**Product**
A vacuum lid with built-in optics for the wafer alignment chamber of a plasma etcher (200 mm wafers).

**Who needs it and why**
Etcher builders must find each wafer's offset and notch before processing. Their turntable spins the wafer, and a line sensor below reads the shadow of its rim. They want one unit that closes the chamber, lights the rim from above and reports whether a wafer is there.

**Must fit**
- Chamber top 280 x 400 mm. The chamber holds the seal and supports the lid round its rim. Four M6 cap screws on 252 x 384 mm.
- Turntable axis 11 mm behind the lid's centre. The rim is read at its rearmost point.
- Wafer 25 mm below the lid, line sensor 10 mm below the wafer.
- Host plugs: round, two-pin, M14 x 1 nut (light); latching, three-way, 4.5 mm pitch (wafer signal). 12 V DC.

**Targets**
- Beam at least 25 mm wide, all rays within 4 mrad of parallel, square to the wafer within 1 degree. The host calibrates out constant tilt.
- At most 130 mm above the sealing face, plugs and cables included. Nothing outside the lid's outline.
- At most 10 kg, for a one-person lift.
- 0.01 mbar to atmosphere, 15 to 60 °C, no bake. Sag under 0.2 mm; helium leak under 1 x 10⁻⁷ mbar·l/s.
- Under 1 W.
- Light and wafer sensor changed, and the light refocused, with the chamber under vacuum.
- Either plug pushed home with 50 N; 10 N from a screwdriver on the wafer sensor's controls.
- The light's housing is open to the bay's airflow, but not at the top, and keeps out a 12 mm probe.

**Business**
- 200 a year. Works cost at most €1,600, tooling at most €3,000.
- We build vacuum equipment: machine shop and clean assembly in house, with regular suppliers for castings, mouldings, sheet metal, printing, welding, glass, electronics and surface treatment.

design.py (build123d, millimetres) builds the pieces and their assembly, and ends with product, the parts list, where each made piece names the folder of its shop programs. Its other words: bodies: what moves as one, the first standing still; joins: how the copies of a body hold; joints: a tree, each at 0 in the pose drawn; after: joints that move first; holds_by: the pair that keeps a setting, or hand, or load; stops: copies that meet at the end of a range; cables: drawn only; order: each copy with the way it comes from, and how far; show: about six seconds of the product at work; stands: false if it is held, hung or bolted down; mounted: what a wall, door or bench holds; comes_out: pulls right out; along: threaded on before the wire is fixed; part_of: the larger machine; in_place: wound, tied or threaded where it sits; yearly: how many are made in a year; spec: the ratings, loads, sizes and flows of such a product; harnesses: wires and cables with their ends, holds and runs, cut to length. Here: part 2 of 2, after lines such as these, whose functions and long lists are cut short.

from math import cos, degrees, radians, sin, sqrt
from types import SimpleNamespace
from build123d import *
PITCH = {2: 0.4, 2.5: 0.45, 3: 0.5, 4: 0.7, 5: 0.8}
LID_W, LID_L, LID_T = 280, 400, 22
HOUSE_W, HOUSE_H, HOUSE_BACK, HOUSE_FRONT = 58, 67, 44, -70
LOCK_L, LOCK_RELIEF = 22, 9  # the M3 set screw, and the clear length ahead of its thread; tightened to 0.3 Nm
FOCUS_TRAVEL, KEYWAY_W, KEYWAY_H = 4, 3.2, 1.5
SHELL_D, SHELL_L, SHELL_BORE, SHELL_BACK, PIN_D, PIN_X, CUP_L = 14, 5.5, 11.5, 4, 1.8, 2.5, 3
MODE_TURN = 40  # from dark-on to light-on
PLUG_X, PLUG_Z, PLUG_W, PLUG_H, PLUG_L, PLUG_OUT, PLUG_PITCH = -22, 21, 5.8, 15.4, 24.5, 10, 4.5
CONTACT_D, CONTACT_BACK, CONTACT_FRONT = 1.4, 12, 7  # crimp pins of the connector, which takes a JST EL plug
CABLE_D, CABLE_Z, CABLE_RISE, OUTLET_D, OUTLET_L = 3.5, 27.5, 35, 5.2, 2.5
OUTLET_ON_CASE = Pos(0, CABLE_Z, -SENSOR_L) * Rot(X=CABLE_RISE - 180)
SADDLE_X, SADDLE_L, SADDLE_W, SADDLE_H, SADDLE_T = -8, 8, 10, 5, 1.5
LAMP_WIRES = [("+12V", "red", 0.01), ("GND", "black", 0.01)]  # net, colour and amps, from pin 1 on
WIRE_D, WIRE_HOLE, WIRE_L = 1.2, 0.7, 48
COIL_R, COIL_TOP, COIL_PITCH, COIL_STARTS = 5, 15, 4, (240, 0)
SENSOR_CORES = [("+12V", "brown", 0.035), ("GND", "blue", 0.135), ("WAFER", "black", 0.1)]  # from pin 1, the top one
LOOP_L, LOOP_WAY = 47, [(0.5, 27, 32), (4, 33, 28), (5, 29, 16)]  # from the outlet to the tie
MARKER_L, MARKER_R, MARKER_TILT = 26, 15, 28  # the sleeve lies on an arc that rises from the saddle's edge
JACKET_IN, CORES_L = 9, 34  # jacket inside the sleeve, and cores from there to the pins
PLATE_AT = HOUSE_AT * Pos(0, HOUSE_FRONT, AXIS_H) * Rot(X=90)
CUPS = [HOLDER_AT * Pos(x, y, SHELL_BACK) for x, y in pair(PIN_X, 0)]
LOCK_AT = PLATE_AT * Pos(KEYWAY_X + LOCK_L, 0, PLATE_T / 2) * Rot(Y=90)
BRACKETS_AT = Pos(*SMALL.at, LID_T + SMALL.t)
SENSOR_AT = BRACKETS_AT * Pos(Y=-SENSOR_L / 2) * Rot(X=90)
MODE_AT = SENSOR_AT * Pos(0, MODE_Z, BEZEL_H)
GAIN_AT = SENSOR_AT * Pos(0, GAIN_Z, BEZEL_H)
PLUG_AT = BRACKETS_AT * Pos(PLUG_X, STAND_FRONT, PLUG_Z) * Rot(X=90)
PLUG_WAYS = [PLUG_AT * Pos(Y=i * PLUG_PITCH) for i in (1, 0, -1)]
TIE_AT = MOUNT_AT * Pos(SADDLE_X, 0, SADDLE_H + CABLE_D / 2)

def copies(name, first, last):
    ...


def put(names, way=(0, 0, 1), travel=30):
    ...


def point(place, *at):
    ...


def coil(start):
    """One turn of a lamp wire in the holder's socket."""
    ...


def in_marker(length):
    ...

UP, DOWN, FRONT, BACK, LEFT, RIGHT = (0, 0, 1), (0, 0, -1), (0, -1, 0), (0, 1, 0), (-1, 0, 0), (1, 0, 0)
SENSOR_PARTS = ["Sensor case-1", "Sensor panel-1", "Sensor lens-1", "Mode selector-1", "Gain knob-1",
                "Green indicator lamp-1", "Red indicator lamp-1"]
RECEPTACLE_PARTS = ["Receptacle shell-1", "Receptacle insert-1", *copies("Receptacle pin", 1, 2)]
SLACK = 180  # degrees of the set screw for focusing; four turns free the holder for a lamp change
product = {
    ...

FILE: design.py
    "bodies": {
        "frame": ["Lid-1"],
        "lamp": ["Lamp holder-1", "Lamp board-1", "LED-1", *copies("Board screw", 1, 2), *RECEPTACLE_PARTS,
                 *copies("Cup sleeve", 1, 2), *copies("Receptacle screw", 1, 3)],
        "set screw": ["Set screw-1"],
        "knob": ["Gain knob-1"],
        "selector": ["Mode selector-1"],
    },
    "joins": [["Mirror-1", "Mirror block-1", "glue"], ["LED-1", "Lamp board-1", "solder"],
              ["Lens ring-1", "Lens barrel-1", "glue"],  # the lacquer that locks its thread
              ["Connector-1", "Connector bracket-1", "snap"], ["Cable tie-1", "Tie mount-1", "tie"],
              ["Receptacle insert-1", "Receptacle shell-1", "press"],
              *[[pin, "Receptacle insert-1", "press"] for pin in copies("Receptacle pin", 1, 2)]],
    "joints": [
        {"name": "lock", "type": "screw", "on": "frame", "moves": "set screw", "at": point(LOCK_AT), "axis": RIGHT,
         "pitch": PITCH[3], "range": [0, LOCK_L / PITCH[3] * 360], "comes_out": True},  # free after 21 turns, then drawn out
        {"name": "focus", "type": "slide", "on": "frame", "moves": "lamp", "at": point(PLATE_AT), "axis": BACK,
         "range": [-FOCUS_TRAVEL, FOCUS_TRAVEL], "after": {"lock": SLACK}, "holds_by": ["Set screw-1", "Lamp holder-1"]},
        {"name": "gain", "type": "hinge", "on": "frame", "moves": "knob", "at": point(GAIN_AT), "axis": BACK,
         "holds_by": ["Gain knob-1", "Sensor panel-1"]},
        {"name": "mode", "type": "hinge", "on": "frame", "moves": "selector", "at": point(MODE_AT), "axis": FRONT,
         "range": [0, MODE_TURN], "holds_by": ["Mode selector-1", "Sensor panel-1"]},
    ],
    "stops": [{"joint": "focus", "at": s * FOCUS_TRAVEL, "between": ["Lamp holder-1", "Set screw-1"]} for s in (-1, 1)],
    "harnesses": [
        # board, wires and receptacle all slide with the holder, so focusing flexes nothing
        {"name": "Lamp", "after": "Board screw-1",
         "ends": {**{f"pad{i}": {"board": "Lamp board-1", "ref": f"J{i}", "out": FRONT} for i in (1, 2)},
                  **{f"cup{i}": {"on": f"Receptacle pin-{i}", "by": "solder", "at": point(cup, 0, 0, CUP_L), "out": BACK}
                     for i, cup in enumerate(CUPS, 1)}},
         "runs": [[f"pad{i}", WIRE_L, *coil(start), f"cup{i}"] for i, start in enumerate(COIL_STARTS, 1)],
         "wires": [[net, f"cup{i}.1", f"pad{i}.1", f"AWG26 {colour} silicone", amps]
                   for i, (net, colour, amps) in enumerate(LAMP_WIRES, 1)]},
        {"name": "Sensor", "after": "Connector-1",
         "ends": {"sensor": {"on": "Sensor case-1", "by": "lead", "at": point(SENSOR_AT * OUTLET_ON_CASE, 0, 0, OUTLET_L),
                             "out": point(Rot(X=CABLE_RISE), *BACK)},
                  "jacket": {"by": "strip", "drawn": "Marker sleeve-1", **in_marker(JACKET_IN)},
                  "connector": {"on": "Connector-1", "drawn": "Connector-1", "by": "JST EL 3", "mm2": [0.13, 0.5],
                                "at": point(PLUG_AT, 0, 0, PLUG_OUT - PLUG_L), "out": BACK, "row": DOWN,
                                "pins": {str(i): point(way, 0, 0, -CONTACT_BACK) for i, way in enumerate(PLUG_WAYS, 1)}}},
         "holds": {"tie": {"by": "Cable tie-1", "at": point(TIE_AT), "along": LEFT, "after": "Cable tie-1"}},
         "runs": [["sensor", LOOP_L, *[point(BRACKETS_AT, *p) for p in LOOP_WAY], "tie", SADDLE_L / 2 + JACKET_IN, "jacket"],
                  ["jacket", CORES_L, in_marker(MARKER_L)["at"], "connector"]],
         "cables": [{"kind": "3x0.15 light brown cable", "d": CABLE_D, "from": "sensor", "to": "jacket",
                     "cores": [[net, str(i), str(i), colour, amps] for i, (net, colour, amps) in enumerate(SENSOR_CORES, 1)]}],
         "wires": [[net, f"jacket.{i}", f"connector.{i}", f"0.15 mm2 {colour}", amps]
                   for i, (net, colour, amps) in enumerate(SENSOR_CORES, 1)]},
    ],
    "order": [
        {"put": ["Lid-1"]},
        put(["Large centring ring-1", "Small centring ring-1"]),
        put(["Large O-ring-1", "Small O-ring-1"]),
        put(["Large window-1", "Small window-1"]),
        {"group": "large retainer", "steps": [{"put": ["Large flange-1"]}, put("Large cushion-1", DOWN)]},
        {"group": "small retainer", "steps": [{"put": ["Small flange-1"]}, put("Small cushion-1", DOWN)]},
        put("@large retainer"), put("@small retainer"),
        put(copies("Cap screw M5", 1, 4) + copies("Cap screw M4", 1, 4)),
        put("Adapter plate-1"),
        put(copies("Washer M5", 1, 4)), put(copies("Lock washer M5", 1, 4)), put(copies("Cap screw M5", 5, 8)),
        {"group": "board", "steps": [{"put": ["Lamp board-1"]}, put("LED-1", BACK)]},
        {"group": "lamp", "steps": [
            {"put": ["Lamp holder-1"]}, put("@board", BACK), put(copies("Board screw", 1, 2), BACK),
            {"group": "receptacle", "steps": [{"put": RECEPTACLE_PARTS}, put(copies("Cup sleeve", 1, 2), BACK, 10)]},
            put("@receptacle", FRONT), put(copies("Receptacle screw", 1, 3), FRONT)]},
        {"group": "optics", "steps": [
            {"put": ["Lens barrel-1"]}, put("Lens-1", BACK), put("Lens ring-1", BACK), put("End plate-1", FRONT),
            put(copies("Barrel screw", 1, 3), FRONT), put("@lamp", FRONT, 50), put("Set screw-1", RIGHT)]},
        {"group": "lamp house", "steps": [
            {"put": ["Foot-1"]}, put(["Mirror block-1", "Bridge-1"]), put(copies("Foot screw", 1, 6), DOWN),
            put("Mirror-1", (0, 1, 1)), {"put": ["@optics"], "path": [(0, -5, 0), (0, 0, 70)]},
            put(copies("Plate screw", 1, 2), FRONT), put("Cover-1", UP, 80),
            put(copies("Pan screw M3x6", 1, 2), LEFT), put(copies("Pan screw M3x6", 3, 4), RIGHT)]},
        put("@lamp house"),
        put(copies("Washer M4", 1, 4)), put(copies("Lock washer M4", 1, 4)), put(copies("Cap screw M4", 5, 8)),
        put("Tie mount-1"), put("Pan screw M3x6-5"),
        {"group": "sensor", "steps": [
            {"put": ["Sensor bracket-1"]}, put(SENSOR_PARTS, FRONT, 50), put(copies("Washer M3", 1, 2), LEFT),
            put(copies("Lock washer M3", 1, 2), LEFT), put(copies("Pan screw M3x10", 1, 2), LEFT)]},
        put("@sensor", UP, 100),
        put("Connector bracket-1", UP, 60),
        put(copies("Washer M3", 3, 4)), put(copies("Lock washer M3", 3, 4)), put(copies("Pan screw M3x10", 3, 4)),
        put(["Connector-1", *copies("Connector pin", 1, 3), "Marker sleeve-1"], BACK, 15),  # fitted to the lead on the bench
        {"put": ["Cable tie-1"], "in_place": "tied"},
    ],
    "show": [
        {"light": True, "seconds": 1},
        {"move": {"lock": SLACK}, "seconds": 0.7},
        {"move": {"focus": FOCUS_TRAVEL}, "seconds": 1},
        {"move": {"focus": -FOCUS_TRAVEL}, "seconds": 1},
        {"move": {"focus": 0}, "seconds": 0.7},
        {"move": {"lock": 0}, "seconds": 0.7},
        {"move": {"gain": 200, "mode": MODE_TURN}, "seconds": 1},
    ],
    "spec": {
        "size": [LID_W, LID_L, point(PLATE_AT, 0, HOUSE_W / 2, 0)[2]], "grams": 8300, "wafer": 200, "volts": 12, "watts": 0.5,
        "vacuum": ["Lid-1", "Large window-1", "Small window-1", "Large O-ring-1", "Small O-ring-1"],
        "mbar": 0.01, "range_c": [15, 60],
        "mates": [["Lid-1", "holes 252 x 384"], ["Receptacle shell-1", "M14x1"], ["Connector-1", "plug, 3 ways, pitch 4.5"]],
        # air on the lid and its windows, and a hand on each plug
        "loads": [{"in": "Lid-1", "bar": 1},
                  {"on": "Large window-1", "newtons": 180, "way": DOWN}, {"on": "Small window-1", "newtons": 65, "way": DOWN},
                  {"on": "Connector-1", "newtons": 50, "way": BACK}, {"on": "Receptacle shell-1", "newtons": 50, "way": BACK}],
    },
}
